Hi, I'd like you to start on a driverless pallet carrier for warehouses: a low vehicle that picks a loaded pallet straight off the floor, takes it across the hall and sets it down again. Our customers won't pay for stands or conveyors, and their aisles are too tight for forklifts. It has to take 1,200 kg, with the weight up to 100 mm off to one side. Plan on 300 a year and a build cost under €18,000, bought parts included.

The pallets are 1,200 x 1,000 block pallets, entered from the 1,000 side. The three rows of blocks are 145 wide, the bottom runners go lengthwise, and nothing lies across the entries. Entries are 95 to 130 mm high. The top boards rest on three cross boards, and the end ones are 145 wide. With a pallet aboard, stay within 1.2 m wide and 1.6 m long. Empty, it should run under rack beams at 400 mm and weigh no more than 400 kg, because of the mezzanines. I want 1.2 m/s loaded, a pallet aboard within a minute of stopping in front of it, and an eight-hour shift on one charge. Floors are flat concrete, falling up to 2% in places, with joints of 2 or 3 mm.

People walk in the same aisles, so ISO 3691-4 applies. If it dies, staff must be able to push it clear by hand. Fitters should get at batteries and controls from above, without jacking it up.

---

**What the pallet and the hall ask**

Three load cases matter. At pick-up, a load 100 off centre puts (230 + 100)/460 = 72% on one of two forks set 230 either side of the middle, or 860 kg. In travel, 1,550 kg with 2% rolling drag, a 2% fall and 0.3 m/s² needs about 1,070 N. At rest aboard, the pallet's three runners press on the body.

**Getting under a pallet on the floor**

A 95 mm entry takes forks but no vehicle body. A counterbalanced truck would hold 1,200 kg about 0.6 m ahead of its axle, which 400 kg of vehicle can't balance. A low-lift truck that keeps the pallet on its forks has 400 mm left for its head at the length limit. A drive motor with its gearbox is already 329 long, and the control trays need 990 x 226, so everything would be stacked and buried.

So the forks run out of the body, lift the pallet, and the body backs underneath. The pallet then rides on the deck, 1,397 long overall. This needs an E-shaped body with two slots open to the rear. The forks' guides span 134 to 326 from the middle, in entries that run from 72.5 to 355.

The deck is at 238, over 170 mm battery modules, their leads and the deck's straps. A 130 entry with 15 to spare puts the fork's top at 383. From a 90 mm fork that is 293 of lift.

**Raising the load from a 90 mm fork**

An upright cylinder can't make 293 in one stage from that height. Parallel links of 345 would carry the pallet 241 lengthways as they rise. Two scissors per fork lift straight, on eight 80 mm foot wheels that stand on the floor.

The price is force when closed. At a 95 entry the pins rise 41.5 on a span of 342.5, so 600 kg asks 5.9 x 342.5/41.5 = 49 kN, or 50 with the top plate. On a lead of 5 that is 40 N·m, about 48 with friction. With the load off centre the nearer fork needs 69. A 750 W servo through 25:1 gives 56 rated and 80 for a few seconds; its gearbox takes 60, and 90 briefly.

The front scissor takes 60%: 30 kN, or 43 off centre. Its 25 x 5 ball screw holds 90 kN static. Each screw is held by thrust bearings in its own foot block, so the force closes inside the scissor. The arms are 450 HB plate, ground to 9.5. At pick-up each of their 22 x 9 journal bushes bears up to 21.5 kN, or 109 MPa.

**Running the forks out and home**

The stroke is 1,160. Profile rails would need machined seats along a 1.3 m weldment, which the cost aim rules out. Instead, a bent carriage rolls on the floor plates' edges, held down by a rack and a plain bar. Both are set after welding, with shims and slotted holes at seven M5 screws each.

A 200 W servo through 20:1 gives about 700 N on a 16.5 mm pinion radius; rolling 900 kg at 3% takes about 265 N. The fork is coupled to it by two pins in upright slots, so it follows a floor 12 higher or 15 lower. For travel the scissors close further: the top plate's guides land on rack and bar, and the foot wheels rise about 9.

The 1,038 top plate reaches over 60 under each end board. Its front lies under the slot's bridge when home, so after setting the pallet on the deck each fork runs out 160, closes, and comes back.

**A middle finger without a wheel**

A wheel under the middle finger would be a further support on a stiff frame, and could unload the drive wheels. The finger therefore hangs from its root. With half the payload on the middle runner, 4.8 kN lies behind the slots' front, and at 489 mm makes 2.3 kN·m. Bridges over the fork tunnels, a middle rib, a 30 x 10 tie bar, a crossbar and 8 mm arches carry this to the outer fingers.

**Driving in a narrow finger**

An outer finger is 182.5 wide inside, and the drive motor alone is 172 long. It lies lengthwise and drives a 150 x 40 wheel through a right-angle 16:1 gearbox. At 3,000 rpm that is 1.47 m/s. Two wheels at 48 N·m give 1,280 N.

Wheel and front castor share a rocker, 150 and 300 from its pivot, so the wheel keeps two thirds of the pivot's load. A rigidly mounted wheel would lose grip in a dip. The rear castors are bolted to the frame.

**Three hundred a year without tools**

Castings would need patterns and machining. Laser-cut, bent and welded S235 of 4 to 8 mm needs only a fixture, and many pieces serve both sides. The skirts are 1.5 mm sheet that unscrews. Turned and milled parts are kept mostly to the lift.

**Power, leads and people**

Two 25.6 V, 30 Ah modules sit in the outer fingers, and the controls in the middle one. Each fork's servo drive rides on its carriage, so the drag chain holds only two supply cores and two control cables.

Two safety scanners, a pressure-sensitive edge and two stop buttons guard people. Each fork's tip has a bumper with 25 of give; from 250 mm/s the fork needs about 20. For pushing, a lever in the ledge at each side frees its wheel's brake. If the brakes stayed open, a 2% fall would pull a loaded vehicle away with 300 N. So each lever springs back when let go: two people hold one each and push, and a single closed brake still holds 4 x 16/0.075 = 850 N.

**Building and servicing**

The frame is welded from the floor plates up, reamed for the rocker pins, and coated. Forks are built on the bench and roll in from the rear; stop blocks then close the tracks. Rockers come up from below and are pinned from outside. Electrics, covers and deck follow. The deck and housing lift off together on four eye bolts once the service panel is off, the housing's leads are unplugged and 20 screws are out.

**Check against the brief**

- Payload 1,200 kg, 100 off centre: lift torque met, 69 of 80 N·m for short times. The frame misses until the bridges' welds pass their fatigue sum; then it is to be proof-loaded.
- Entries 95 to 130: met, with 5 over the fork and 15 over the deck. With the fork's outermost wheels on a 3 mm step, the 5 shrinks to under 2, so entry at a floor joint is to be tested.
- Size: met, 1,074 wide of 1,200, 1,397 long loaded of 1,600, 362 high of 400.
- Mass: 350 kg estimated against 400; to be weighed.
- 1.2 m/s: met, 1.47 at rated speed, with 1,280 N against 1,070.
- One minute: about 42 s of movement (out 5, up 15, back 5, down and stow 17), plus starts and stops. To be tested.
- Eight hours: 1,536 Wh allows 192 W on average, and electronics take about 75, not counting drives, contactor and brakes. Driving half the shift, loaded one way, adds (365 + 82)/4 = 112 and leaves 5 for those, lifts and losses. That misses, and the mouths of the battery bays pass no larger modules. So a slimmer second pair is needed beside the first, under the ledge, which costs mass; whether it holds enough must still be worked out. To be tested on a real route.
- ISO 3691-4: to be assessed. Stopping distances against the scanners' fields, loaded and down a 2% fall, and the performance levels of the safety functions must be worked out, then tested.
- Pushing by hand: missed with a fork out. To come home without power, each fork needs a brake release for its extension and a hand drive for its lift, both within staff's reach; where they fit must still be worked out. With the forks home, two people push with about 70 N in all empty and 300 loaded at 2% drag on the level, twice that up a 2% fall, plus the gearboxes. With its forks down it rolls only straight. To be tested.
- Access from above: met for the batteries and the middle finger's controls; a fork's own drive is reached only with the fork run out, and on a dead vehicle that takes the missing brake release.
- €18,000: not costed; all parts and working hours must be added up before release. Welded plate, shimmed tracks and shared pieces serve it.

These weak spots stay open. The rigidly mounted rear castors want a flat floor; how much grip the drive wheels keep where a fall twists it must be worked out, and if too little, those castors need springs, since no pivoted axle can cross the slots. The front ball nut sees 30 kN at pick-up, and 43 with the load off centre, against a dynamic rating of 29, though the force falls quickly with height. Its life must be summed over the stroke, then tested; if it is short, the nut needs a higher rating. The bridges' welds are estimated at 155 MPa and the middle finger's sag at 1.7 mm, both still to be measured. Every pallet loads those welds anew, and at 155 MPa fillets crack in time, so welds or bridges must grow until a fatigue sum passes them. Only the axis encoders keep a fork from rising under its bridge; a safety-rated switch must stop the lift there too.

Open points, not yet in the model that follows:
- The forks' hand drives and releases, the switch against lifting under a bridge, and the bridges' welds: these hold up its release.
- Second pair of modules: trials can start without it, but release can't.

design.py (build123d, millimetres) builds the pieces and their assembly, and ends with product, the parts list, where each made piece names the folder of its shop programs. Its other words: bodies: what moves as one, the first standing still; joins: how the copies of a body hold; joints: a tree, each at 0 in the pose drawn; stops: copies that meet at the end of a range; loops: pins that close a linkage; couples: gears, screws, belts and cables; rolls: how it runs on the floor; cables: drawn only; order: each copy with the way it comes from, and how far; show: about six seconds of the product at work; along: threaded on before the wire is fixed; carries: the load of its use; yearly: how many are made in a year; spec: the ratings, loads, sizes and flows of such a product; drives: what moves each axis; tools: tool points with their payload. Part 1 of 4:

FILE: design.py
"""Slotted pallet AGV, 1200 kg: an E-shaped body on two driven wheels, with a scissor fork in each slot."""

import math

from build123d import *

# x runs across the front, y from the front skirt to the rear, z up from the floor.

# ---------------------------------------------------------------- body
PAYLOAD = 1200  # kg
HALF, LENGTH, CORNER = 525, 1305, 80
FLAT_HALF = HALF - CORNER
SKIN, SHELL, WALL, PLATE = 1.5, 2, 4, 5  # sheet thicknesses: skirts, housing, walls, floor and slot walls
EDGE_BREAK, SKIN_BREAK = 0.4, 0.3  # long cut edges that a hand meets are broken by so much before they are coated, on the skirts by less
FLOOR_Z = 22
FLOOR_TOP = FLOOR_Z + PLATE
LEDGE_Z, LEDGE_T = 162, 6
LEDGE_TOP = LEDGE_Z + LEDGE_T
MIDDLE_Z = 150  # the middle finger's tip lies lower
DECK_Z, DECK_T = 230, 8
DECK_TOP = DECK_Z + DECK_T
INNER_X, INNER_FRONT, INNER_REAR = HALF - SKIN - WALL, SKIN + WALL, LENGTH - SKIN - WALL
NECK_X, NECK_FRONT, NECK_REAR = 452, 70, 1220
NECK_CHAMFERS = {1: (48, 46), -1: (62, 46)}  # front and rear corner of the right and the left side
NECK_SPLIT, NECK_SEAM = 350, 2  # at the fingers' tips the end plates lap the slot walls, and stop short of their faces by the seam
FORK_X, SLOT_HALF, LANE, SLOT_FRONT, TIP_CHAMFER, MIDDLE_TIP_R = 230, 102, 13, 407, 35, 60
SLOT_IN, SLOT_OUT = FORK_X - SLOT_HALF, FORK_X + SLOT_HALF
MIDDLE_HALF, FINGER_IN = SLOT_IN - PLATE, SLOT_OUT + PLATE
LIP = SLOT_HALF - LANE  # the floor plates reach into each slot as the carriage's track
BRIDGE_Z, BRIDGE_FRONT = 126, 120  # roof of the fork tunnels
TIE_BAR_W, TIE_BAR_T = 30, 10  # flat bar across the middle finger, level with the bridges
STRAP_W, STRAP_T, STRAP_END = 24, 10, 468  # tapped bars under the deck
CROSSBAR_Y, STRAP_YS, TIP_STRAP_Y = SLOT_FRONT - WALL - STRAP_W / 2, (774, 1157), NECK_REAR - WALL - STRAP_W / 2
CROSSBAR_XS, STRAP_XS, TIP_STRAP_XS, MIDDLE_STRAP_XS = (140, 320, NECK_X), (346, NECK_X), (368, 396), (-112, 112)
DECK_SCREWS = [(s * x, y) for s in (-1, 1) for xs, y in ((CROSSBAR_XS, CROSSBAR_Y), (STRAP_XS, STRAP_YS[0]), (STRAP_XS[1:], STRAP_YS[1]), (TIP_STRAP_XS, TIP_STRAP_Y)) for x in xs]
DECK_SCREWS += [(x, y) for x in MIDDLE_STRAP_XS for y in (STRAP_YS[0], TIP_STRAP_Y)]
LIFTING_POINTS = [(s * NECK_X, y) for s in (-1, 1) for y in (CROSSBAR_Y, STRAP_YS[1])]  # under their screws the deck is tapped M8, for eye bolts
RIB_Y = 750  # bulkhead between wheel bay and battery
ARCH_T, ARCH_X, ARCH_Z, ARCH_WINDOW = 8, 455, 147, (352, 432, 165, 214)  # bulkhead over each rocker, and its cable window
ARCH_Y = SLOT_FRONT - WALL + ARCH_T / 2
LOOM_WINDOW = (140, 350, 135, 218)  # y and z of the cable window in each slot wall
RIB_WINDOW, WINDOW_R, EDGING_T = (-108, 108, *LOOM_WINDOW[2:]), 15, 1
DECK_WINDOW, SOCKET_SCREWS = (-100, 100, 76, 112), [(-108, 94), (108, 94)]  # x and y of the socket strip under the housing
SOCKET_EAR, SOCKET_DROP = 2, 8
LEDGE_SCREW, RELEASE_AT, RELEASE_D = (463, 518), (491, 585), 16  # a blanking screw, and a lever that releases the wheel's brake

# ---------------------------------------------------------------- skirts and bumper
SEAM, CORNER_SEAM = 0.5, 0.4  # mm and degrees
BUMPER_Z, BUMPER_H, BUMPER_OUT = 20, 27, 12
SKIRT_SLIT = (170, 44, 51)  # at the front of each side skirt, just over the bumper: its end in y, and z
HEM_Z = 34  # height of the skirt screws behind the bumper
EDGE_LEAD_Y, EDGE_LEAD_Z, LEAD_HOLE = 800, 44, 6  # holes for the bumper's leads
CARRIER_W, CARRIER_ROOT, CARRIER_T, CARRIER_SHORT = 14, 12, 4, 10  # dovetail
FRONT_SCREWS = [(x, z) for x in (-436, 0, 436) for z in (56, 144)]
FRONT_HEM_XS, SIDE_HEM_YS = (-400, -100, 100, 400), (125, 390, 652.5, 915, 1180)
CORNER_HEM_ANGLES, REAR_HEM_XS, MIDDLE_HEM_XS = (15, 75), (360, 420), (-90, 90)
NOTCH_X, NOTCH_W, NOTCH_Z, NOTCH_DEPTH = -224, 136, 107, 54
PANEL_HALF, PANEL_Z, PANEL_SCREWS = 353, (171, 228), [(x, 188) for x in (-342, -114, 114, 342)]
PANEL_LIP = (7, 30)  # its lower edge is kicked out: high, and the angle
NECK_NOTCH_X, NECK_NOTCH = 366, (12, 11)
MAIN_SWITCH_Y, MAIN_SWITCH_Z, MAIN_SWITCH_CUT = 1193, 88, (40, 50)
REAR_CAMERA_Z, CHARGER_Z, CHARGER_XS = 125, 72, (-58, 58)
CHARGER_PAD_XS, CHARGER_PAD_W, PILOT_W = (-27, 27), 30, 8

# ---------------------------------------------------------------- housing
TOP_Z, SHOULDER_Z, TOP_HALF, SHOULDER_X = 362, 316, 356, 402
HOUSING_DEPTH, BACK_LEAN = 140, 10
WINDOW_X, WINDOW_Z, WINDOW_W, WINDOW_H, WINDOW_DEPTH = -270, 296, 112, 63, 26
LAMP_AT, LAMP_D, BEZEL_D = (-33, -5), 18, 28
LENS_AT, LENS_D, LENS_HOOD, EYE_SCREWS = (2, -5), 22, 28, [(-11, 15), (36, -18)]
LOW_LENS_XS, LOW_LENS_D, LOW_EYE_SCREWS = (-44, -16, 44), 18, [(14, 0), (-58, 14)]
DISPLAY_X, DISPLAY_W, DISPLAY_Z, DISPLAY_TILT = 255, 158, 268, 13
SCREEN_W, SCREEN_H, SCREEN_UP, SCREEN_SCREWS = 134, 70, 45, [(x, z) for x in (-73, 73) for z in (-30, 30)]
CHEEK_DEPTH = 40
STOP_AT, START_AT, MODE_AT = (474, 47), (478, 104), (434, 42)
PANEL_HOLE, TOGGLE_HOLE = 22.3, 12.2  # IEC 60947-5-1 for the buttons
FOOT_BAR, FOOT_XS, FOOT_YS = (820, 24, 8), (-390, -170, 170, 390), (SHELL + 12, 124.5)
SCANNER_AT = ((-470, 57, 225), (468, 1252, 45))  # x, y and the way that each looks
SCANNER_EAR, SCANNER_LEAD_Z = 37, 5

# ---------------------------------------------------------------- travel drive
WHEEL_X, WHEEL_Y, WHEEL_D, WHEEL_W = 475, 650, 150, 40
WHEEL_Z = WHEEL_D / 2
PIVOT_Y, PIVOT_Z, PIVOT_D, ROCK = 500, 137, 25, 3
BEAM_X, BEAM_T, BEAM_TOP = 435, 10, 137
TUBE_D, TUBE_BORE, TUBE_SEAT, BUSH_FLANGE, BUSH_L = 38, 26, 28, 1.5, 21.5
BOSS_D, BOSS_T = 42, 8
FINGER_MID, TUBE_L = (FINGER_IN + INNER_X) / 2, INNER_X - FINGER_IN - 2 * (BOSS_T + BUSH_FLANGE) - 1
PIN_OUT, KEEPER_T, KEEPER_OFF, KEEPER_PITCH, PIN_GROOVE, PULLER_THREAD = 9, 5, 20, 26, 19, (8, 16)
PIN_SHORT = 1  # the pin ends so far behind the skirt, which leaves room for weld pull and paint
BUFFER_ARM, BUFFER_D, BUFFER_H = 190, 20, 15
CASTOR_X, CASTOR_YS, CASTOR_H, CASTOR_D, CASTOR_TRAIL, CASTOR_PITCH = FINGER_MID, (200, 1105), 105, 75, 25, 84
CASTOR_PAD, CASTOR_PAD_T, CASTOR_WELL = 108, 8, 146
PAD_HEEL, PAD_TAIL = 56, ((14, 85), (2.5, 150))  # from the castor: where the beam passes down through the pad; a tail's width and place, at its waist and its tip
NOSE_RISE, NOSE_DROP, NOSE_R = 10, 40, 30  # the beam is deeper by these, above and below, behind its castor
WHEEL_BAY = (343, 513, 116, 735)  # opening in the floor: x and y
DRIVE_FRAME, DRIVE_PILOT, DRIVE_PITCH, DRIVE_RATIO = 90, 60, 70, 16
HUB_FLANGE, HUB_PILOT, HUB_PILOT_L, HUB_PCD, HUB_WEB = 58, 28, 4, 46, 10
HUB_BOLTS = [(HUB_PCD / 2 * math.cos(math.radians(a)), HUB_PCD / 2 * math.sin(math.radians(a))) for a in range(0, 360, 60)]
WHEEL_HATCH = 66  # behind the skirt: the wheel is unscrewed through it, and drops out of its bay
RELEASE_LEVER = (112, 20)  # on the motor's brake: from the flange, and high
BRAKE_SWITCH, BRAKE_SWITCH_AT = (20, 12, 16), RELEASE_LEVER[0] + 13  # its case, and its middle from the flange
BATTERY_X, BATTERY_Y, BATTERY, BATTERY_EARS = 395, 910, (98, 200, 170), [(x, y) for x in (-30, 30) for y in (-111, 111)]

# ---------------------------------------------------------------- fork extension
STROKE, SHUNT = 1160, 160  # the top plate passes the deck's level only with the fork out by SHUNT or more
FLOAT, RISE, DIP = 10, 12, 15  # the fork rises by FLOAT for travel, and follows a floor that lies higher by RISE or lower by DIP
FORK_TOP, TOP_T = 90, 4  # enters a pallet pocket of 95
CARRIAGE_HALF, CARRIAGE_YS, CARRIAGE_Z, CARRIAGE_TOP = 86, (12, 172), 17, 86  # it never enters the pallet
ROLLER_D, ROLLER_W, ROLLER_YS, ROLLER_OFF, STUD_HOLE = 35, 12, (28, 112), 1.3, 10.2
ROLLER_Z = FLOOR_TOP + ROLLER_D / 2
# The rack lies on a slot's outer wall and the support bar on its inner one. Both hold the rollers down, and the side rollers run between them. They are set after welding,
# screw by screw: in height on a gauge block that stands on the lip, within the walls' slots; straight and parallel against a straight edge, by shim packs of 0.5 to 4
BAR_X, BAR_W, BAR_H, BAR_YS, BAR_RAMP = 88, 12, 23, (15, 1301), 30
BAR_Z = FLOOR_TOP + ROLLER_D + 0.3
BAR_TOP, RAMP_L = BAR_Z + BAR_H, BAR_H / math.tan(math.radians(BAR_RAMP))
BAR_SCREWS, BAR_SET = [(92 + 186 * k, 75) for k in range(7)], 2
SHIM, SHIM_T = (30, 20), SLOT_HALF - BAR_X - BAR_W
DRIVER_HOLE, CORNER_HATCH = 16, (30, 66, 25)  # a straight driver's ways to the rack's screws; to the end switches, between two angles and high
SIDE_ROLLER_YS, SIDE_PLAY, ECCENTRIC, SIDE_WINDOW = (25, 119), 0.2, 0.8, (32, 57, 55)  # the window's length, its sill, and the angle at which it ends in the bend
SIDE_ROLLER_X = BAR_X - SIDE_PLAY - ROLLER_D / 2
MODULE, PINION_TEETH, PINION_W, BACKLASH, EXTEND_RATIO = 1.5, 22, 12, 0.12, 20
PITCH = math.pi * MODULE
PINION_R = MODULE * PINION_TEETH / 2
PINION_Y, PINION_Z = 70, BAR_Z + MODULE - PINION_R
STOP_X, STOP_Y, STOP_H = LIP + LANE / 2, ROLLER_YS[1] + STROKE + (ROLLER_D + LANE) / 2, 25
END_SWITCH_YS = (ROLLER_YS[0], ROLLER_YS[1] + STROKE)
SERVO_FRAME, SERVO_PILOT, SERVO_PITCH = 60, 40, 37
# The pinion slides onto the gearbox's splined shaft by hand, and an end washer clamps it to the shoulder; so no force of fitting goes through the gearbox's bearings
HUB_SPLINES, PINION_BORE, SHAFT_D, HUB_SPLINE_W = 6, 11, 14, 3  # ISO 14 6 x 11 x 14, centred on the ground bore
SHAFT_TIP_PLAY, FLANK_PLAY = 0.3, 0.1  # off the shaft
END_WASHER_D, END_WASHER_T, END_GAP, CENTRE_THREAD = 19, 4, 0.5, (5, 12.5)  # the shaft ends short of the washer by the gap; its centre thread is DIN 332
PINION_RECESS, RECESS_R = 21, 0.8  # washer and screw lie flush in it, since the slot's wall is close
SCREW_KEY, KEY_PLAY = (6, 28, 3.5, 2.8), 0.06  # DIN 6885: width, length, depth in the shaft and in the hub
FLOAT_PIN_D, FLOAT_PIN_L, FLOAT_NUT_H, FLOAT_PLAY = 8, 14, 4, 0.3
FLOAT_PIN_Y, FLOAT_PIN_Z = 152, 52  # one pair, close behind the rollers: the fork pitches on it, and puts no moment on the carriage
ROOF_UNIT_H, ROOF_UNIT_EAR, ROOF_NOTCH = 24, 6, (52, 134)  # the notch's half width and front edge
FORK_DRIVE, FORK_DRIVE_SCREWS = (-56, 56, 116, 170), [(-40, 125), (40, 125)]
JUNCTION, JUNCTION_SCREWS = (18, 60, 86, 110), [(27, 98), (51, 98)]
TROUGH_X, TROUGH_YS, TROUGH_Z, TROUGH_H = 64, (80, 790), 100, 8
TROUGH_LIP, TROUGH_TAB_YS, TROUGH_TAB = (25, 10), (160, 440, 720), (20, 6)  # the lip's length and angle; a tab's length, and the height of its window in the wall
CHAIN_X, CHAIN_W, CHAIN_H, CHAIN_R = 84, 29, 15, 48  # a drag chain with 23 x 10 inside
CHAIN_Z, CHAIN_LIFT = TROUGH_Z + SHELL + CHAIN_H / 2, 4  # its moving end rides so far over the trough's floor and rim
ANCHOR_Y, ANCHOR_Z, ANCHOR, ANCHOR_SCREWS, ANCHOR_PLUG = 630, CHAIN_Z + 2 * CHAIN_R, (56, 28), (-20, 20), 24

# ---------------------------------------------------------------- fork lift
LIFT, LIFT_RATIO, LEAD = 293, 25, 5  # a pallet with pockets of 130 clears the deck by 15
SHUNT_LIFT = 230  # the top lies free under a pallet that stands on the deck
FOOT_D, TRACK_ROLLER_D = 80, 19
AXLE_Z, TOP_PIN_Z = FOOT_D / 2, FORK_TOP - TOP_T - TRACK_ROLLER_D / 2
ARM, ARM_RADII = 345, (15.5, 22, 9)
ARM_STOCK, ARM_T, ARM_BUSH_L = 10, 9.5, 9  # rolled plate, ground on both faces
ARM_CLAMP_YS = (90, 240)  # two holes on an arm's neutral axis hold it down while its edges are broken
SPAN = math.sqrt(ARM**2 - (TOP_PIN_Z - AXLE_Z) ** 2)
NUT_TRAVEL = SPAN - math.sqrt(ARM**2 - (TOP_PIN_Z - AXLE_Z + LIFT) ** 2)
ARM_ANGLE = math.degrees(math.acos(SPAN / ARM))
SCISSOR_Y, SCISSOR_PITCH = 426, 474
SCISSOR_YS = (SCISSOR_Y, SCISSOR_Y + SCISSOR_PITCH)
# lanes across half a fork, from its middle outward
BLOCK_HALF, INNER_ARM, OUTER_ARM, TRACK_X, FOOT_X, RAIL_X = 31.2, 31.4, 41.2, 51.7, 60.5, 76.5
TRACK_T, PLAY, SLOT_PLAY, LEAD_IN = 8, 0.2, 0.5, 0.5
FOOT_BLOCK_L, NUT_BLOCK_L, BLOCK_H, COLLAR_D = 44, 36, 50, 28
JOURNAL, JOURNAL_SEAT, STEM, STEM_SEAT, PIN_HEAD, FOOT_BORE, TAIL_D = 22, 25, 10, 12, 14, 15, 12
CENTRE_D, CENTRE_SEAT, CENTRE_NOTCH = 36, 20, (30, 2)  # the notch clears the ball screw: its width, and its floor over the axis
RUN, PRESS, SEATED = 0.04, 0.05, 0.04  # off a shaft that runs, on one that is pressed in, and on one that a head holds too
CLIP_GROOVE, CLIP_T, CLIP_LUG, CLIP_BACK, CLIP_HOLE = 21, 1.2, 4.2, 2.8, 2  # DIN 471 for a shaft of 22
SCREW_D, SCREW_JOURNAL, SCREW_END, SCREW_BUSH, SCREW_BUSH_L = 25, 20, 18, 23, 15
NUT_D, NUT_L, NUT_FLANGE, NUT_FLANGE_T, NUT_FLATS, NUT_PCD = 40, 85, 62, 12, 48, 51  # DIN 69051
NUT_BOLTS = [(NUT_PCD / 2 * math.cos(math.radians(a)), NUT_PCD / 2 * math.sin(math.radians(a))) for a in (0, 45, 135, 180, 225, 315)]
THRUST, RETURN = (25, 42, 11, 3), (20, 35, 10, 2.75)  # 81105 takes the lift's pull, 81104 the push that stows the wheels: bore, outside, height, washer
THRUST_Y, RETURN_Y = -7.5, 8.5  # floors of their pockets, from the foot block's middle
THRUST_POCKET, RETURN_POCKET = THRUST[1] + SLOT_PLAY, RETURN[1] + SLOT_PLAY
SEAT_D, SEAT_FLANGE, SEAT_L, LOCK_NUT_D, LOCK_NUT_H = 41.5, 3, 8, 35, 16
RING_D, RING_BORE, RING_L, RING_SPIGOT = 40, 28, 21, 3  # the lift's upper stop: the nut meets it 4 past its travel
DRIVE_SHOULDER, SPLINE_L, CLAMPED_L, THREAD_END, SCREW_TAIL_L = -39, 36, 24, 378, 32
SPLINE_TEETH, SPLINE_ROOT, SPLINE_TOOTH = 16, 15.6, (1, 1.5)  # DIN 5480 18 x 1 x 16
SLEEVE_D, SLEEVE_L, SLEEVE_SLIT = 42, 53, 1.5
CLAMP_X, CLAMP_SEAT, CLAMP_ZS = -14, 9, (SLEEVE_L - 19, SLEEVE_L - 7)
TIE_T, TIE_Z, MOTOR_PLATE_Y, NOSE_Y, NOSE_TOP = 10, 10, 372, 1292, 74
MOTOR_PLATE_HEAD, MOTOR_PLATE_SHOULDER = (36, 68), 50  # the head's half width and top; the track bars pass over the shoulders
MOTOR_PLATE_ZS, NOSE_ZS = (26, 44), (33.5, 46.5)
RAIL_YS, RAIL_ZS, RAIL_ROOT, RAIL_OVERRUN = (140, LENGTH), (27, 59), (18, 65, 382), (6, 3)
SLIDER_YS, SLIDER_SCREW_YS, SLIDER_RAMP = (330, LENGTH), (360, 470, 810, 960), 30
DUCT_Z, DUCT, DUCT_WINDOW, DUCT_YS = 55, (4, 3.4), (24, 7), (356, 1280)  # a lead's groove in each slider: high and deep; its windows in the rails
TIP_EYE, HOME_EYE, TIP_SCREWS = (42, DUCT_Z), (55.5, AXLE_Z), [(x, z) for x in (-20, 20) for z in (24, 60)]
SENSOR_L, LIFT_SENSOR_Y, TIP_SENSOR_L, TIP_SENSOR_HEAD = 50, 390, 15, (14, 11, 9)
# No steel of a fork lies behind the skirts. Its bumper gives 25 of these 35; from 250 mm/s it stops in 20: 3 to switch, 50 ms to react, 4 to brake
TIP_Y, TIP_HALF, TIP_BEVEL, TIP_SEAT = LENGTH + 35, 86, 10, 2
PAN_T, PAN_Z, PAN_HALF, PAN_YS, PAN_LIP = 2.5, 7, 50, (121, 384), (18, 30)  # its lips' length and angle
PAN_WINGS, PAN_TOP, PAN_SCREWS = (195, 310), 32, [(215, 26), (290, 26)]
# The top plate reaches forward under the bridge. So it lies under all three cross boards of a block pallet 1200 deep, over 60 under each end board of 145
TOP_HALF_W, TOP_YS, TOP_CORNER = TRACK_X + TRACK_T, (265, 1303), 6
PALLET_Y = LENGTH + 40 + 1200 / 2 - STROKE
TRACK_END, TRACK_TOE = 1281, (10, 95)  # its front end's height, and the length of its taper
TRACK_HS, TRACK_RELIEF = (23, 20, 36), (20, 45)  # its height over a foot trunnion, over a nut's and between them, and how far from one each begins
FLAG_YS, FLAG_Z = (LIFT_SENSOR_Y + 1.5, 404), 48  # its tooth for the lift sensor
GUIDES, GUIDE_X, GUIDE_FLAT, GUIDE_RAMP = [(-1, 480), (1, 848), (-1, 1080), (1, 1080)], 96, 10, 30

# ---------------------------------------------------------------- electrics
TRAY_T, TRAY_W, TRAY_LIFT = 6, 226, 5
TRAY_TOP = FLOOR_TOP + TRAY_LIFT + TRAY_T
TRAYS = {"Power tray": (95, 370), "Drive tray": (420, 750), "Control tray": (800, 1185)}
TRAY_SCREWS = {name: [(x, y) for x in (-104, 104) for y in (a + 10, b - 10)] for name, (a, b) in TRAYS.items()}
UNIT_EAR, SOUND_HOLE = 7, 36
VENT_XS = (-60, -30, 0, 30, 60)
# tray, size of the case, places, sockets on its top
UNITS = {
    "Converter": ("Power tray", (114, 125, 40), [(-45, 185)], [(-30, -45), (0, -45), (0, 45), (30, 45)]),
    "Contactor": ("Power tray", (60, 56, 72), [(62, 150)], [(-16, -12), (16, -12), (-10, 16), (10, 16)]),
    "Fuse holder": ("Power tray", (30, 70, 36), [(85, 262)], [(0, y) for y in (-27, -9, 9, 27)]),
    "Bus block": ("Power tray", (124, 44, 36), [(-45, 312)], [(15 * (k - 3.5), y) for y in (-12, 12) for k in range(8)]),
    "Speaker": ("Power tray", (40, 50, 40), [(43, 300)], [(0, 16)]),
    "Servo drive": ("Drive tray", (54, 230, 92), [(-72, 585), (72, 585)], [(-10, -105), (10, -105), (0, -40), (0, 95), (0, 70)]),
    "Brake chopper": ("Drive tray", (54, 110, 60), [(0, 500)], [(-10, -40), (10, -40), (0, 40)]),
    "Logic block": ("Drive tray", (50, 50, 36), [(0, 610)], [(x, y) for y in (-12, 12) for x in (-16, 0, 16)]),
    "Charge relay": ("Drive tray", (50, 44, 50), [(0, 695)], [(x, y) for y in (-11, 11) for x in (-16, 0, 16)]),
    "Computer": ("Control tray", (180, 120, 55), [(0, 890)], [(x, y) for y in (-45, 45) for x in (-75, -45, -15, 15, 45, 75)]),
    "Safety controller": ("Control tray", (94, 100, 60), [(-60, 1035)], [(15 * (k - 2.5), y) for y in (-36, -12, 12, 36) for k in range(6)]),
    "Network switch": ("Control tray", (90, 44, 32), [(45, 1135)], [(-30, 0), (-10, 0), (10, 0), (30, 0)]),
    "Inertial sensor": ("Control tray", (36, 30, 20), [(-50, 1138)], [(0, 0)]),
}
BOARD_AT, BOARD, BOARD_T, BOARD_POST, BOARD_PLUG_H = (52, 1035), (100, 100), 1.6, 8, 8.6
BOARD_HOLES = [(x, y) for x in (-45, 45) for y in (-45, 45)]
BOARD_PLUGS = [(x, y) for y in (-42, 42) for x in (-30, -15, 0, 15, 30)] + [(42, y) for y in (-24, -8, 8, 24)]
AERIAL_AT = (-80, 1262)

CLEAR = {3: 3.4, 4: 4.5, 5: 5.5, 6: 6.6, 8: 9, 10: 11}
COARSE = {3: 0.5, 4: 0.7, 5: 0.8, 6: 1, 8: 1.25, 10: 1.5}
LOW, HIGH = (Align.CENTER, Align.CENTER, Align.MIN), (Align.CENTER, Align.CENTER, Align.MAX)
ACROSS = Plane((0, 0, 0), (1, 0, 0), (0, -1, 0))  # sketches in x and z; extruded by a negative amount, they grow toward the rear
PX, NX, PY, NY, PZ, NZ = (1, 0, 0), (-1, 0, 0), (0, 1, 0), (0, -1, 0), (0, 0, 1), (0, 0, -1)


# ================================================================ features that many pieces share
def on(point, out, x_dir=None):
    """A place whose z points along out."""
    return Location(Plane(point, x_dir or (PY if abs(out[0]) > 0.9 else PX), out))


def span(u0, u1, v0, v1, radius=0):
    """A rectangle between two corners."""
    with BuildSketch(mode=Mode.PRIVATE) as sketch:
        with Locations(((u0 + u1) / 2, (v0 + v1) / 2)):
            RectangleRounded(abs(u1 - u0), abs(v1 - v0), radius) if radius else Rectangle(abs(u1 - u0), abs(v1 - v0))
    return sketch.sketch


def outline(*corners):
    """A polygon; a third number rounds that corner."""
    points = [c[:2] for c in corners]
    turn = sum(a[0] * b[1] - b[0] * a[1] for a, b in zip(points, points[1:] + points[:1]))
    with BuildSketch(mode=Mode.PRIVATE) as sketch:
        Polygon(*(points if turn > 0 else points[::-1]), align=None)
        for u, v, radius in (c for c in corners if len(c) > 2):
            fillet(sketch.vertices().sort_by_distance((u, v, 0))[0], radius)
    return sketch.sketch


def bent(points, thickness, radius):
    """The section of a bent sheet: one face runs through points, and the metal lies to their left."""
    ways = [(Vector(b) - Vector(a)).normalized() for a, b in zip(points, points[1:])]
    near, far = [], []
    for point, a, b in zip(points, ways[:1] + ways, ways + ways[-1:]):
        turn, middle = a.cross(b).Z, (a + b) / (1 + a.dot(b))
        other = (point[0] - middle.Y * thickness, point[1] + middle.X * thickness)
        corner = abs(turn) > 1e-6
        near.append((*point, radius + thickness * (turn > 0)) if corner else point)
        far.append((*other, radius + thickness * (turn < 0)) if corner else other)
    return outline(*near, *far[::-1])


def turned(*points):
    """A solid of revolution about z from (diameter, z) corners."""
    with BuildPart(mode=Mode.PRIVATE) as part:
        with BuildSketch(Plane.XZ):
            add(outline(*[(d / 2, z) for d, z in points]))
        revolve(axis=Axis.Z)
    return part.part


def block(x0, x1, y0, y1, z0, z1):
    return Solid.make_box(abs(x1 - x0), abs(y1 - y0), abs(z1 - z0), Plane((min(x0, x1), min(y0, y1), min(z0, z1))))


def drill(points, out, d, depth):
    """Plain holes, or threads at their major diameter, from a face that looks along out."""
    with Locations(*[on(p, out) for p in points]):
        Cylinder(d / 2, depth, align=HIGH, mode=Mode.SUBTRACT)


def tap_blind(points, out, d, depth):
    """Blind threads, with the tap drill's run-on and point."""
    core, floor = round(d - COARSE[d], 1), depth + 3 * COARSE[d]
    with Locations(*[on(p, out) for p in points]):
        add(turned((0, 0), (d, 0), (d, -depth), (core, -depth), (core, -floor), (0, -floor - 0.3 * core)), mode=Mode.SUBTRACT)


def sink(points, out, d, depth):
    """Clearance holes, countersunk for ISO 10642."""
    with Locations(*[on(p, out) for p in points]):
        add(turned((0, 0), (2.24 * d, 0), (CLEAR[d], (CLEAR[d] - 2.24 * d) / 2), (CLEAR[d], -depth), (0, -depth)), mode=Mode.SUBTRACT)


def lead_in(points, out, d, size=LEAD_IN):
    """Chamfers at the mouths of holes."""
    with Locations(*[on(p, out) for p in points]):
        add(turned((0, 0), (d + 2 * size, 0), (d, -size), (0, -size)), mode=Mode.SUBTRACT)


def rounds(points, d):
    """Round holes in a sketch."""
    with Locations(*points):
        Circle(d / 2, mode=Mode.SUBTRACT)


def square(pitch, u=0, v=0):
    return [(u + a * pitch / 2, v + b * pitch / 2) for a in (-1, 1) for b in (-1, 1)]


def keyed_bore(d, key):
    """A bore with its keyway toward x."""
    width, _, _, depth = key
    with BuildSketch(mode=Mode.PRIVATE) as sketch:
        Circle(d / 2)
        add(span(0, d / 2 + depth, -(width + KEY_PLAY) / 2, (width + KEY_PLAY) / 2))
    return sketch.sketch


def key_place(d, key, z):
    """The floor of a keyway in a shaft along z."""
    return on((d / 2 - key[2], 0, z), PX, PZ)


def keyseat(d, key, z):
    """A closed keyway, its middle at z."""
    width, length = key[:2]
    with BuildPart(mode=Mode.PRIVATE) as seat:
        with BuildSketch(Plane(key_place(d, key, z))):
            SlotOverall(length, width)
        extrude(amount=2 * width)
    return seat.part


def corner_hems(radius):
    """Places and ways of the screws in a front right corner, about its centre."""
    ways = [(math.sin(math.radians(a)), -math.cos(math.radians(a)), 0) for a in CORNER_HEM_ANGLES]
    return [((radius * w[0], radius * w[1], HEM_Z), w) for w in ways]


def unit_screws(name):
    _, (_, length, _), places, _ = UNITS[name]
    return [(x, y + s * (length / 2 + UNIT_EAR)) for x, y in places for s in (-1, 1)]


def scanner_screws(x, y, angle):
    return [(x + s * SCANNER_EAR * math.sin(math.radians(angle)), y - s * SCANNER_EAR * math.cos(math.radians(angle))) for s in (-1, 1)]


# ================================================================ welded frame
def make_middle_floor():
    with BuildPart() as plate:
        with BuildSketch():
            add(span(LIP - FORK_X, FORK_X - LIP, SKIN, LENGTH - SKIN))
            rounds([(s * (FORK_X - STOP_X), STOP_Y) for s in (-1, 1)], CLEAR[6])
            rounds(UNITS["Speaker"][2], SOUND_HOLE)
            for name, (front, rear) in TRAYS.items():  # air comes in under each tray
                with Locations(*[(x, (front + rear) / 2) for x in VENT_XS if name != UNITS["Speaker"][0] or x <= 0]):
                    SlotOverall(rear - front - 90, 8, rotation=90, mode=Mode.SUBTRACT)
        extrude(amount=PLATE)
        drill([(x, y, PLATE) for points in TRAY_SCREWS.values() for x, y in points], PZ, 5, PLATE)
    return plate.part


def make_side_floor():  # turned over, it serves on the left
    with BuildPart() as plate:
        with BuildSketch():
            add(outline((FORK_X + LIP, SKIN), (HALF - SKIN, SKIN, CORNER - SKIN), (HALF - SKIN, LENGTH - SKIN, CORNER - SKIN), (FORK_X + LIP, LENGTH - SKIN)))
            add(span(*WHEEL_BAY, 12), mode=Mode.SUBTRACT)
            rounds([(CASTOR_X, CASTOR_YS[1])], CASTOR_WELL)
            rounds([(FORK_X + STOP_X, STOP_Y)], CLEAR[6])
        extrude(amount=PLATE)
        drill([(BATTERY_X + x, BATTERY_Y + y, PLATE) for x, y in BATTERY_EARS], PZ, 5, PLATE)
    return plate.part


def make_slot_wall(outer, chain):
    """An outer wall carries a rocker, a rack and the end switches, an inner one a support bar. chain: it carries a drag chain too."""
    front, rear, tip = NECK_FRONT + WALL, LENGTH - SKIN, (LEDGE_Z if outer else MIDDLE_Z) + LEDGE_T
    with BuildPart() as wall:
        with BuildSketch(Plane.YZ):
            add(outline((INNER_FRONT, FLOOR_TOP), (rear, FLOOR_TOP), (rear, tip), (NECK_REAR - WALL, tip), (NECK_REAR - WALL, DECK_Z), (front, DECK_Z), (front, LEDGE_Z), (INNER_FRONT, LEDGE_Z)))
            add(span(CROSSBAR_Y - STRAP_W / 2 - PLAY, CROSSBAR_Y + STRAP_W / 2 + PLAY, DECK_Z - STRAP_T, DECK_Z), mode=Mode.SUBTRACT)
            add(span(*LOOM_WINDOW, WINDOW_R), mode=Mode.SUBTRACT)
            with Locations(*BAR_SCREWS):
                SlotCenterToCenter(2 * BAR_SET, CLEAR[5], rotation=90, mode=Mode.SUBTRACT)
            if outer:
                rounds([(PIVOT_Y, PIVOT_Z)], PIVOT_D)
            if chain:  # the trough's tabs rest on the sills of these windows
                with Locations(*[(y, TROUGH_Z + TROUGH_TAB[1] / 2) for y in TROUGH_TAB_YS]):
                    Rectangle(TROUGH_TAB[0] + SLOT_PLAY, TROUGH_TAB[1], mode=Mode.SUBTRACT)
                rounds([(ANCHOR_Y, ANCHOR_Z)], ANCHOR_PLUG + SLOT_PLAY)
        extrude(amount=PLATE)
        if outer:
            drill([(PLATE, PIVOT_Y + s * KEEPER_PITCH / 2, PIVOT_Z + KEEPER_OFF) for s in (-1, 1)], PX, 5, PLATE)
            drill([(PLATE, y, ROLLER_Z) for y in END_SWITCH_YS], PX, 12, PLATE)
        if chain:
            drill([(PLATE, ANCHOR_Y + y, ANCHOR_Z) for y in ANCHOR_SCREWS], PX, 4, PLATE)
    return wall.part


def make_chain_trough():  # carries and guides the drag chain's lower run; its lip leads chain and bracket back in
    (front, knee), (lip, angle) = TROUGH_YS, TROUGH_LIP
    end = (knee + lip * math.cos(math.radians(angle)), TROUGH_Z - lip * math.sin(math.radians(angle)))
    rim_end, rim_top, rim_foot = knee - 3 * SHELL, TROUGH_Z + TROUGH_H, TROUGH_Z + 2 * SHELL
    with BuildPart() as trough:
        with BuildSketch(ACROSS.offset(-front)):
            add(bent([(TROUGH_X, rim_top), (TROUGH_X, TROUGH_Z), (SLOT_HALF, TROUGH_Z)], SHELL, SHELL))
        extrude(amount=front - rim_end)
        with BuildSketch(Plane.YZ.offset(TROUGH_X + 2 * SHELL + 1)):
            add(bent([(front, TROUGH_Z), (knee, TROUGH_Z), end], SHELL, SHELL))
        extrude(amount=SLOT_HALF - TROUGH_X - 2 * SHELL - 1)
        with BuildSketch(Plane.YZ.offset(TROUGH_X)):
            add(outline((rim_end - lip, rim_top), (rim_end, rim_foot + 1), (rim_end, rim_top)))
        extrude(amount=SHELL, mode=Mode.SUBTRACT)
        with Locations(*[(SLOT_HALF + PLATE / 2, y, TROUGH_Z) for y in TROUGH_TAB_YS]):
            Box(PLATE, TROUGH_TAB[0], SHELL, align=LOW)
    return trough.part


def make_front_wall():
    with BuildPart() as wall:
        with BuildSketch(ACROSS):
            add(span(-FLAT_HALF, FLAT_HALF, FLOOR_TOP, LEDGE_Z))
            add(span(NOTCH_X - NOTCH_W / 2, NOTCH_X + NOTCH_W / 2, NOTCH_Z, LEDGE_Z), mode=Mode.SUBTRACT)
            rounds([(0, EDGE_LEAD_Z)], LEAD_HOLE)
        extrude(amount=-WALL)
        drill([(x, 0, z) for x, z in FRONT_SCREWS + [(x, HEM_Z) for x in FRONT_HEM_XS]], NY, 4, WALL)
    return wall.part


def make_side_wall(side):
    x, rear, radius = HALF - SKIN, LENGTH - SKIN, CORNER - SKIN
    with BuildPart() as wall:
        with BuildSketch(Plane.XY.offset(FLOOR_TOP)):
            add(bent([(FLAT_HALF - CORNER, SKIN), (x, SKIN), (x, rear), (FINGER_IN, rear)], WALL, radius - WALL))
            add(span(0, FLAT_HALF, 0, CORNER), mode=Mode.SUBTRACT)
        extrude(amount=LEDGE_Z - FLOOR_TOP)
        with BuildSketch(Plane.YZ.offset(x)):
            with Locations(*BAR_SCREWS):
                Circle(DRIVER_HOLE / 2)
            with Locations((WHEEL_Y, WHEEL_Z)):
                Circle(WHEEL_HATCH / 2)
        extrude(amount=-WALL, mode=Mode.SUBTRACT)
        with BuildSketch(Plane.XY.offset(ROLLER_Z)):
            for y, way in ((CORNER, -1), (LENGTH - CORNER, 1)):
                add(outline((FLAT_HALF, y), *[(FLAT_HALF + 2 * CORNER * math.sin(math.radians(a)), y + way * 2 * CORNER * math.cos(math.radians(a))) for a in CORNER_HATCH[:2]]))
        extrude(amount=CORNER_HATCH[2] / 2, both=True, mode=Mode.SUBTRACT)
        drill([(x, PIVOT_Y, PIVOT_Z)], PX, PIVOT_D, WALL)
        drill([(x, EDGE_LEAD_Y, EDGE_LEAD_Z)], PX, LEAD_HOLE, WALL)
        drill([(x, y, HEM_Z) for y in SIDE_HEM_YS], PX, 4, WALL)
        drill([(u, rear, HEM_Z) for u in REAR_HEM_XS], PY, 4, WALL)
        for (u, v, z), way in corner_hems(radius):
            drill([(FLAT_HALF + u, CORNER + v, z)], way, 4, WALL + 1)
            drill([(FLAT_HALF + u, LENGTH - CORNER - v, z)], (way[0], -way[1], 0), 4, WALL + 1)
        if side > 0:
            with Locations((x, MAIN_SWITCH_Y, MAIN_SWITCH_Z)):
                Box(3 * WALL, MAIN_SWITCH_CUT[0] + 8, MAIN_SWITCH_CUT[1] + 8, mode=Mode.SUBTRACT)
        else:
            mirror(about=Plane.YZ, mode=Mode.REPLACE)
    return wall.part


def make_bridge():  # roof and end wall of a fork tunnel
    with BuildPart() as bridge:
        with BuildSketch(Plane.YZ):
            add(bent([(BRIDGE_FRONT, BRIDGE_Z), (SLOT_FRONT, BRIDGE_Z), (SLOT_FRONT, DECK_Z)], WALL, WALL))
        extrude(amount=SLOT_HALF, both=True)
    return bridge.part


def make_middle_rib():
    with BuildPart() as rib:
        with BuildSketch(ACROSS):
            add(span(-MIDDLE_HALF, MIDDLE_HALF, FLOOR_TOP, DECK_Z))
            add(span(*RIB_WINDOW, WINDOW_R), mode=Mode.SUBTRACT)
        extrude(amount=-WALL)
    return rib.part


def make_tie_bar():  # takes the pull of one bridge across the middle finger to the other
    with BuildPart() as bar:
        with BuildSketch(Plane.YZ):
            Rectangle(TIE_BAR_W, TIE_BAR_T)
        extrude(amount=MIDDLE_HALF, both=True)
    return bar.part


def make_arch():  # in line with bridges and middle rib, it keeps an outer finger from rolling under the middle one's load
    neck = NECK_X - WALL
    with BuildPart() as arch:
        with BuildSketch(ACROSS):
            add(outline((FINGER_IN, ARCH_Z), (ARCH_X, ARCH_Z, 8), (ARCH_X, FLOOR_TOP), (INNER_X, FLOOR_TOP), (INNER_X, LEDGE_Z), (neck, LEDGE_Z), (neck, DECK_Z), (FINGER_IN, DECK_Z)))
            add(span(*ARCH_WINDOW, WINDOW_R), mode=Mode.SUBTRACT)
        extrude(amount=ARCH_T / 2, both=True)
    return arch.part


def make_finger_rib():
    with BuildPart() as rib:
        with BuildSketch(ACROSS):
            add(span(FINGER_IN - FINGER_MID, INNER_X - FINGER_MID, FLOOR_TOP, LEDGE_Z))
            add(span(-55, 55, 60, 130, 20), mode=Mode.SUBTRACT)
        extrude(amount=WALL / 2, both=True)
    return rib.part


def make_end_wall():
    with BuildPart() as wall:
        with BuildSketch(ACROSS):
            add(span(-MIDDLE_HALF, MIDDLE_HALF, FLOOR_TOP, MIDDLE_Z))
            add(rear_openings(), mode=Mode.SUBTRACT)
            rounds([(0, EDGE_LEAD_Z)], LEAD_HOLE)
        extrude(amount=-WALL)
        drill([(x, WALL, HEM_Z) for x in MIDDLE_HEM_XS], PY, 4, WALL)
    return wall.part


def rear_openings():
    """For the pallet camera and the charging contacts, and their screws."""
    with BuildSketch(mode=Mode.PRIVATE) as sketch:
        with Locations(*[(-x, REAR_CAMERA_Z) for x in LOW_LENS_XS]):
            Circle(LOW_LENS_D / 2 + 0.5)
        with Locations(*[(-x, REAR_CAMERA_Z + z) for x, z in LOW_EYE_SCREWS]):
            Circle(CLEAR[3] / 2)
        add(span(-46, 46, CHARGER_Z - 13, CHARGER_Z + 13, 2))
        with Locations(*[(x, CHARGER_Z) for x in CHARGER_XS], (0, EDGE_LEAD_Z)):
            Circle(CLEAR[4] / 2)
    return sketch.sketch


def make_castor_shelf():
    with BuildPart() as shelf:
        with BuildSketch():
            add(span(FINGER_IN - FINGER_MID, INNER_X - FINGER_MID, -CASTOR_PAD / 2, CASTOR_PAD / 2))
        extrude(amount=CASTOR_PAD_T)
        drill([(x, y, CASTOR_PAD_T) for x, y in square(CASTOR_PITCH)], PZ, 8, CASTOR_PAD_T)
    return shelf.part


def make_pivot_boss():  # reamed in line with its walls after welding
    with BuildPart() as boss:
        with BuildSketch():
            Circle(BOSS_D / 2)
            rounds([(0, 0)], PIVOT_D)
        extrude(amount=BOSS_T)
    return boss.part


def neck_line(side):
    front, rear = NECK_CHAMFERS[side]
    return [(NECK_SPLIT, NECK_FRONT), (NECK_X - front, NECK_FRONT), (NECK_X, NECK_FRONT + front), (NECK_X, NECK_REAR - rear), (NECK_X - rear, NECK_REAR), (SLOT_OUT + NECK_SEAM, NECK_REAR)]


def make_ledge():
    inside = NECK_X - WALL
    with BuildPart() as ledge:
        with BuildSketch():
            add(span(-HALF, HALF, 0, LENGTH, CORNER))
            add(span(-FLAT_HALF, FLAT_HALF, 0, SKIN), mode=Mode.SUBTRACT)  # the front skirt covers this edge
            add(span(-FINGER_IN, FINGER_IN, NECK_FRONT + WALL, LENGTH), mode=Mode.SUBTRACT)
            for s in (-1, 1):
                front, rear = NECK_CHAMFERS[s]
                corners = [(0, NECK_FRONT + WALL), (inside - front, NECK_FRONT + WALL), (inside, NECK_FRONT + WALL + front), (inside, NECK_REAR - WALL - rear), (inside - rear, NECK_REAR - WALL), (0, NECK_REAR - WALL)]
                add(outline(*[(s * x, y) for x, y in corners]), mode=Mode.SUBTRACT)
            for s in (-1, 1):  # tabs on which the rockers' buffers land
                for y in (PIVOT_Y - BUFFER_ARM, PIVOT_Y + BUFFER_ARM):
                    add(span(s * (BEAM_X - 8), s * (NECK_X + 8), y - 25, y + 25, 6))
            rounds([(s * RELEASE_AT[0], RELEASE_AT[1]) for s in (-1, 1)], RELEASE_D)
        extrude(amount=LEDGE_T)
        drill([(x, y, LEDGE_T) for at in SCANNER_AT for x, y in scanner_screws(*at)], PZ, 4, LEDGE_T)
        drill([(s * LEDGE_SCREW[0], LEDGE_SCREW[1], LEDGE_T) for s in (-1, 1)], PZ, 4, LEDGE_T)
    return ledge.part


def make_middle_ledge():
    with BuildPart() as ledge:
        with BuildSketch():
            add(span(-MIDDLE_HALF, MIDDLE_HALF, NECK_REAR - WALL, LENGTH))
        extrude(amount=LEDGE_T)
        drill([(*AERIAL_AT, LEDGE_T)], PZ, 12, LEDGE_T)
    return ledge.part


def make_neck_front():
    with BuildPart() as neck:
        with BuildSketch(ACROSS):
            add(span(-NECK_SPLIT, NECK_SPLIT, LEDGE_TOP, DECK_Z))
            for x in (-FORK_X, 0, FORK_X):  # hand holes behind the service panel
                add(span(x - 85, x + 85, 182, 216, 10), mode=Mode.SUBTRACT)
        extrude(amount=-WALL)
        drill([(x, 0, z) for x, z in PANEL_SCREWS], NY, 4, WALL)
    return neck.part


def make_neck_side(side):
    with BuildPart() as neck:
        with BuildSketch(Plane.XY.offset(LEDGE_TOP)):
            add(bent(neck_line(side), WALL, WALL))
        extrude(amount=DECK_Z - LEDGE_TOP)
        with Locations(*[(NECK_X, y, DECK_Z) for y in (CROSSBAR_Y, *STRAP_YS)]):
            Box(3 * WALL, STRAP_W + 2 * PLAY, 2 * STRAP_T, mode=Mode.SUBTRACT)
        with Locations(*[(NECK_NOTCH_X, y, LEDGE_TOP) for y in (NECK_FRONT, NECK_REAR)]):  # cable ways
            Box(NECK_NOTCH[0], 3 * WALL, 2 * NECK_NOTCH[1], mode=Mode.SUBTRACT)
        x, y, _ = SCANNER_AT[side > 0]
        with Locations(Location((side * x, y, LEDGE_TOP), (0, 0, 45 * side))):  # behind the scanner, for its cable
            Box(3 * NECK_FRONT, NECK_NOTCH[0], 2 * NECK_NOTCH[1], mode=Mode.SUBTRACT)
        if side < 0:
            mirror(about=Plane.YZ, mode=Mode.REPLACE)
    return neck.part


def make_neck_end():
    with BuildPart() as neck:
        with BuildSketch(ACROSS):
            add(span(NECK_SEAM - SLOT_IN, SLOT_IN - NECK_SEAM, MIDDLE_Z + LEDGE_T, DECK_Z))
            with Locations((0, (MIDDLE_Z + DECK_Z) / 2)), GridLocations(16, 0, 11, 1):  # warm air leaves here
                SlotOverall(30, 6, rotation=90, mode=Mode.SUBTRACT)
        extrude(amount=-WALL)
    return neck.part


def make_strap(x0, x1, xs):
    with BuildPart() as strap:
        with BuildSketch():
            add(span(x0, x1, -STRAP_W / 2, STRAP_W / 2))
        extrude(amount=STRAP_T)
        drill([(x, 0, STRAP_T) for x in xs], PZ, 6, STRAP_T)
    return strap.part


def make_crossbar():
    return make_strap(-STRAP_END, STRAP_END, [s * x for s in (-1, 1) for x in CROSSBAR_XS])


def make_finger_strap():
    return make_strap(FINGER_IN, STRAP_END, STRAP_XS)


def make_tip_strap():
    return make_strap(FINGER_IN, 404, TIP_STRAP_XS)


def make_middle_strap():
    return make_strap(-MIDDLE_HALF, MIDDLE_HALF, MIDDLE_STRAP_XS)

def make_pocket(width, height, depth, openings, screws, lidded):
    """A tray of housing sheet whose floor lies on z = 0; without a lid, its +y side is open."""
    t, gap = SHELL, 0.3
    x, y = width / 2 - t, height / 2 - t
    top = y if lidded else height / 2
    with BuildPart() as pocket:
        with BuildSketch(Plane.XZ.offset(y)):
            add(bent([(-width / 2 - t, depth), (-width / 2 - t, -t), (width / 2 + t, -t), (width / 2 + t, depth)], t, t))
        extrude(amount=-y - top)
        with BuildSketch(Plane.YZ):
            add(bent([(-height / 2 - t, depth), (-height / 2 - t, -t), *([(height / 2 + t, -t), (height / 2 + t, depth)] if lidded else [(top, -t)])], t, t))
        extrude(amount=x, both=True)
        for s in (-1, 1):  # above the bends the flanges widen, and close the corners
            add(block(s * width / 2, s * (width / 2 + t), gap - height / 2, height / 2 - gap * lidded, t, depth))
            if s < 0 or lidded:
                add(block(gap - width / 2, width / 2 - gap, s * height / 2, s * (height / 2 + t), t, depth))
        extrude(openings, amount=-t, mode=Mode.SUBTRACT)
        drill([(u, v, 0) for u, v in screws], PZ, CLEAR[3], t)
    return pocket.part


def make_lower_pocket():
    with BuildSketch() as openings:
        with Locations(*[(x, 0) for x in LOW_LENS_XS]):
            Circle(LOW_LENS_D / 2 + 0.5)
    return make_pocket(NOTCH_W, LEDGE_Z - NOTCH_Z, NOTCH_DEPTH - INNER_FRONT, openings.sketch, LOW_EYE_SCREWS, False)


# ================================================================ deck and housing
def make_deck():
    fingers = [(HALF, 0, CORNER), (HALF, LENGTH, CORNER), (SLOT_OUT + TIP_CHAMFER, LENGTH, WALL), (SLOT_OUT, LENGTH - TIP_CHAMFER, WALL), (SLOT_OUT, SLOT_FRONT, WALL), (SLOT_IN, SLOT_FRONT, WALL), (SLOT_IN, LENGTH, MIDDLE_TIP_R)]
    with BuildPart() as deck:
        with BuildSketch():
            add(outline(*fingers, *[(-x, y, r) for x, y, r in fingers[::-1]]))
            add(span(*DECK_WINDOW, 10), mode=Mode.SUBTRACT)
            rounds([(x, y) for x in FOOT_XS for y in FOOT_YS], CLEAR[5])
        extrude(amount=DECK_T)
        sink([(x, y, DECK_T) for x, y in DECK_SCREWS], PZ, 6, DECK_T)
        drill([(x, y, DECK_T) for x, y in LIFTING_POINTS], PZ, 8, DECK_T)
        drill([(x, y, DECK_T) for x, y in SOCKET_SCREWS], PZ, 4, DECK_T)
    return deck.part


ROOF_LINE = [(HALF, SHOULDER_Z), (SHOULDER_X, SHOULDER_Z), (TOP_HALF, TOP_Z), (-TOP_HALF, TOP_Z), (-SHOULDER_X, SHOULDER_Z), (-HALF, SHOULDER_Z)]
BACK_PLANE = Plane((0, HOUSING_DEPTH, DECK_TOP), NX, (0, math.cos(math.radians(BACK_LEAN)), math.sin(math.radians(BACK_LEAN))))
DISPLAY_PLANE = Plane((DISPLAY_X, 0.5, DISPLAY_Z + 0.5), PX, (0, -math.cos(math.radians(DISPLAY_TILT)), math.sin(math.radians(DISPLAY_TILT))))
DISPLAY_H = (TOP_Z - DISPLAY_Z - 0.5) / math.cos(math.radians(DISPLAY_TILT))
DISPLAY_BACK = 0.5 + DISPLAY_H * math.sin(math.radians(DISPLAY_TILT)) + SHELL


def under_roof(half, bottom=0, stretch=1):
    """The housing as seen from the front, under its roof sheet; heights count from the deck."""
    shift = SHELL * math.tan(math.pi / 8)
    low, high = ((z - SHELL - DECK_TOP) * stretch for z in (SHOULDER_Z, TOP_Z))
    corners = [(half, bottom), (half, low), (SHOULDER_X - shift, low, 2 * SHELL), (TOP_HALF - shift, high, SHELL)]
    return outline(*corners, *[(-c[0], *c[1:]) for c in corners[::-1]])


def make_housing_shell():
    with BuildPart() as shell:
        with BuildSketch(Plane.XY.offset(DECK_TOP)):
            add(bent([(-HALF, HOUSING_DEPTH), (-HALF, 0), (HALF, 0), (HALF, HOUSING_DEPTH)], SHELL, CORNER - SHELL))
        extrude(amount=TOP_Z - DECK_TOP)
        with BuildSketch(Plane((0, 0, DECK_TOP), PX, NY)):
            add(under_roof(HALF + 1))
        extrude(amount=2 * HOUSING_DEPTH, both=True, mode=Mode.INTERSECT)
        split(bisect_by=BACK_PLANE, keep=Keep.BOTTOM)
        with BuildSketch(ACROSS):
            add(span(WINDOW_X - WINDOW_W / 2, WINDOW_X + WINDOW_W / 2, WINDOW_Z - WINDOW_H / 2, WINDOW_Z + WINDOW_H / 2))
            add(span(DISPLAY_X - DISPLAY_W / 2, DISPLAY_X + DISPLAY_W / 2, DISPLAY_Z, TOP_Z))
        extrude(amount=-SHELL, mode=Mode.SUBTRACT)
    return shell.part


def make_housing_roof():
    with BuildPart() as roof:
        with BuildSketch(ACROSS):
            add(bent(ROOF_LINE, SHELL, SHELL))
        extrude(amount=-HOUSING_DEPTH)
        top, shoulder = (HOUSING_DEPTH - (z - SHELL / 2 - DECK_TOP) * math.tan(math.radians(BACK_LEAN)) for z in (TOP_Z, SHOULDER_Z))
        plan = [(HALF, 0, CORNER), (HALF, shoulder), (SHOULDER_X - 3, shoulder), (TOP_HALF + 3, top)]
        with BuildSketch():
            add(outline(*plan, *[(-c[0], *c[1:]) for c in plan[::-1]]))
            add(span(DISPLAY_X - DISPLAY_W / 2, DISPLAY_X + DISPLAY_W / 2, 0, DISPLAY_BACK + 0.1), mode=Mode.SUBTRACT)
            rounds([(s * x, y) for s in (-1, 1) for x, y in (STOP_AT, START_AT)], PANEL_HOLE)
            rounds([(s * MODE_AT[0], MODE_AT[1]) for s in (-1, 1)], TOGGLE_HOLE)
        extrude(amount=TOP_Z, mode=Mode.INTERSECT)
    return roof.part


def make_housing_back():
    with BuildPart() as back:
        with BuildSketch():
            add(under_roof(HALF - SHELL, SHELL * math.tan(math.radians(BACK_LEAN)), 1 / math.cos(math.radians(BACK_LEAN))))
        extrude(amount=-SHELL)
    return back.part


def make_housing_foot():
    with BuildPart() as foot:
        Box(*FOOT_BAR, align=LOW)
        drill([(x, 0, FOOT_BAR[2]) for x in FOOT_XS], PZ, 5, FOOT_BAR[2])
    return foot.part


def make_upper_pocket():
    with BuildSketch() as openings:
        with Locations(LAMP_AT):
            Circle(BEZEL_D / 2 + 0.5)
        with Locations(LENS_AT):
            RectangleRounded(LENS_HOOD + 1, LENS_HOOD + 1, 6.5)
    return make_pocket(WINDOW_W, WINDOW_H, WINDOW_DEPTH - SHELL, openings.sketch, EYE_SCREWS, True)


def make_display_plate():
    with BuildPart() as plate:
        with BuildSketch():
            add(span(-DISPLAY_W / 2, DISPLAY_W / 2, 0, DISPLAY_H))
            with Locations((0, SCREEN_UP)):
                RectangleRounded(SCREEN_W + 1, SCREEN_H + 1, 2, mode=Mode.SUBTRACT)
            rounds([(x, SCREEN_UP + y) for x, y in SCREEN_SCREWS], CLEAR[3])
        extrude(amount=-SHELL)
    return plate.part


def make_display_cheek():
    with BuildPart() as cheek:
        with BuildSketch(Plane.YZ):
            add(outline((SHELL, DISPLAY_Z - 6), (CHEEK_DEPTH, DISPLAY_Z - 6, 3), (CHEEK_DEPTH, TOP_Z - SHELL), (SHELL, TOP_Z - SHELL)))
        extrude(amount=SHELL / 2, both=True)
    return cheek.part


# ================================================================ covers
def make_service_panel():
    (bottom, top), (lip, angle) = PANEL_Z, PANEL_LIP
    with BuildPart() as panel:
        with BuildSketch(Plane.YZ):
            add(bent([(-lip * math.tan(math.radians(angle)), bottom), (0, bottom + lip), (0, top)], SHELL, SHELL))
        extrude(amount=PANEL_HALF, both=True)
        drill([(x, 0, z) for x, z in PANEL_SCREWS], PY, CLEAR[4], SHELL)
    return panel.part


def make_front_skirt():
    with BuildPart() as skirt:
        with BuildSketch(ACROSS):
            add(span(SEAM - FLAT_HALF, FLAT_HALF - SEAM, FLOOR_Z, LEDGE_TOP, 1))
            add(span(NOTCH_X - NOTCH_W / 2, NOTCH_X + NOTCH_W / 2, NOTCH_Z, LEDGE_TOP + 2, 1), mode=Mode.SUBTRACT)
            rounds(FRONT_SCREWS + [(x, HEM_Z) for x in FRONT_HEM_XS] + [(0, EDGE_LEAD_Z)], CLEAR[4])
        extrude(amount=-SKIN)
    return skirt.part


def make_side_skirt(side):
    with BuildPart() as skirt:
        with BuildSketch(Plane.YZ):
            add(span(CORNER + SEAM, LENGTH - CORNER - SEAM, FLOOR_Z, LEDGE_Z - PLAY, 1))
            add(span(0, *SKIRT_SLIT, 1), mode=Mode.SUBTRACT)
            rounds([(y, HEM_Z) for y in SIDE_HEM_YS] + [(EDGE_LEAD_Y, EDGE_LEAD_Z)], CLEAR[4])
            if side > 0:
                with Locations((MAIN_SWITCH_Y, MAIN_SWITCH_Z)):
                    Rectangle(*MAIN_SWITCH_CUT, mode=Mode.SUBTRACT)
        extrude(amount=SKIN / 2, both=True)
    return skirt.part


def make_corner_cover():
    with BuildPart() as cover:
        with BuildSketch(Plane.YZ.rotated((0, 0, CORNER_SEAM))):
            add(span(-CORNER, SKIN - CORNER, FLOOR_Z, LEDGE_Z - PLAY))
        revolve(axis=Axis.Z, revolution_arc=90 - 2 * CORNER_SEAM)
        for point, way in corner_hems(CORNER):
            drill([point], way, CLEAR[4], SKIN + 1)
    return cover.part


def make_rear_skirt():
    middle = sum(REAR_HEM_XS) / 2
    with BuildPart() as skirt:
        with BuildSketch(ACROSS):
            add(span(SLOT_OUT - middle, FLAT_HALF - SEAM - middle, FLOOR_Z, LEDGE_Z - PLAY, 1))
            rounds([(x - middle, HEM_Z) for x in REAR_HEM_XS], CLEAR[4])
        extrude(amount=SKIN / 2, both=True)
    return skirt.part


def make_middle_skirt():
    with BuildPart() as skirt:
        with BuildSketch(ACROSS):
            add(span(-SLOT_IN, SLOT_IN, FLOOR_Z, MIDDLE_Z - PLAY, 1))
            add(rear_openings(), mode=Mode.SUBTRACT)
            rounds([(x, HEM_Z) for x in MIDDLE_HEM_XS], CLEAR[4])
        extrude(amount=-SKIN)
    return skirt.part


CARRIER_SECTION = [(-CARRIER_ROOT / 2, 0), (CARRIER_ROOT / 2, 0), (CARRIER_W / 2, CARRIER_T), (-CARRIER_W / 2, CARRIER_T)]


def make_carrier(half, xs):  # the dovetail rail that clamps a skirt, and that the bumper snaps on
    with BuildPart() as carrier:
        with BuildSketch(Plane.YZ):
            add(outline(*CARRIER_SECTION))
        extrude(amount=half, both=True)
        sink([(x, 0, CARRIER_T) for x in xs], PZ, 4, CARRIER_T)
    return carrier.part


def make_front_carrier():
    return make_carrier(FLAT_HALF - CARRIER_SHORT, FRONT_HEM_XS)


def make_side_carrier():
    return make_carrier(LENGTH / 2 - CORNER - CARRIER_SHORT, [y - LENGTH / 2 for y in SIDE_HEM_YS])


def make_rear_carrier():
    half = (REAR_HEM_XS[1] - REAR_HEM_XS[0]) / 2
    return make_carrier(half + 2 * CARRIER_SHORT, (-half, half))


def make_middle_carrier():
    return make_carrier(SLOT_IN - CARRIER_SHORT, MIDDLE_HEM_XS)


def make_bumper(*keep):
    """A length of pressure-sensitive edge: what lies inside the plan rectangle keep, of a ring round the body."""
    top = BUMPER_Z + BUMPER_H
    section = [(0, BUMPER_Z), (BUMPER_OUT, BUMPER_Z, 7), (BUMPER_OUT, top, 7), (0, top), *[(out, HEM_Z + up) for up, out in CARRIER_SECTION[1:] + CARRIER_SECTION[:1]]]
    with BuildPart() as bumper:
        with BuildSketch(Plane((HALF, LENGTH / 2, 0), PX, NY)) as profile:
            add(outline(*section))
        with BuildLine() as path:
            FilletPolyline((HALF, LENGTH / 2), (HALF, LENGTH), (-HALF, LENGTH), (-HALF, 0), (HALF, 0), (HALF, LENGTH / 2 - 1), radius=CORNER)
        sweep(profile.sketch, path.line)
        add(block(*keep, 0, top), mode=Mode.INTERSECT)
    return bumper.part


def make_front_bumper():
    return make_bumper(-2 * HALF, 2 * HALF, -CORNER, CORNER - PLAY)


def make_left_bumper():
    return make_bumper(-2 * HALF, -SLOT_OUT, CORNER + PLAY, 2 * LENGTH)


def make_right_bumper():
    with BuildPart() as bumper:
        mirror(make_left_bumper(), about=Plane.YZ)
    return bumper.part


def make_rear_bumper():
    return make_bumper(-SLOT_IN, SLOT_IN, LENGTH, 2 * LENGTH)
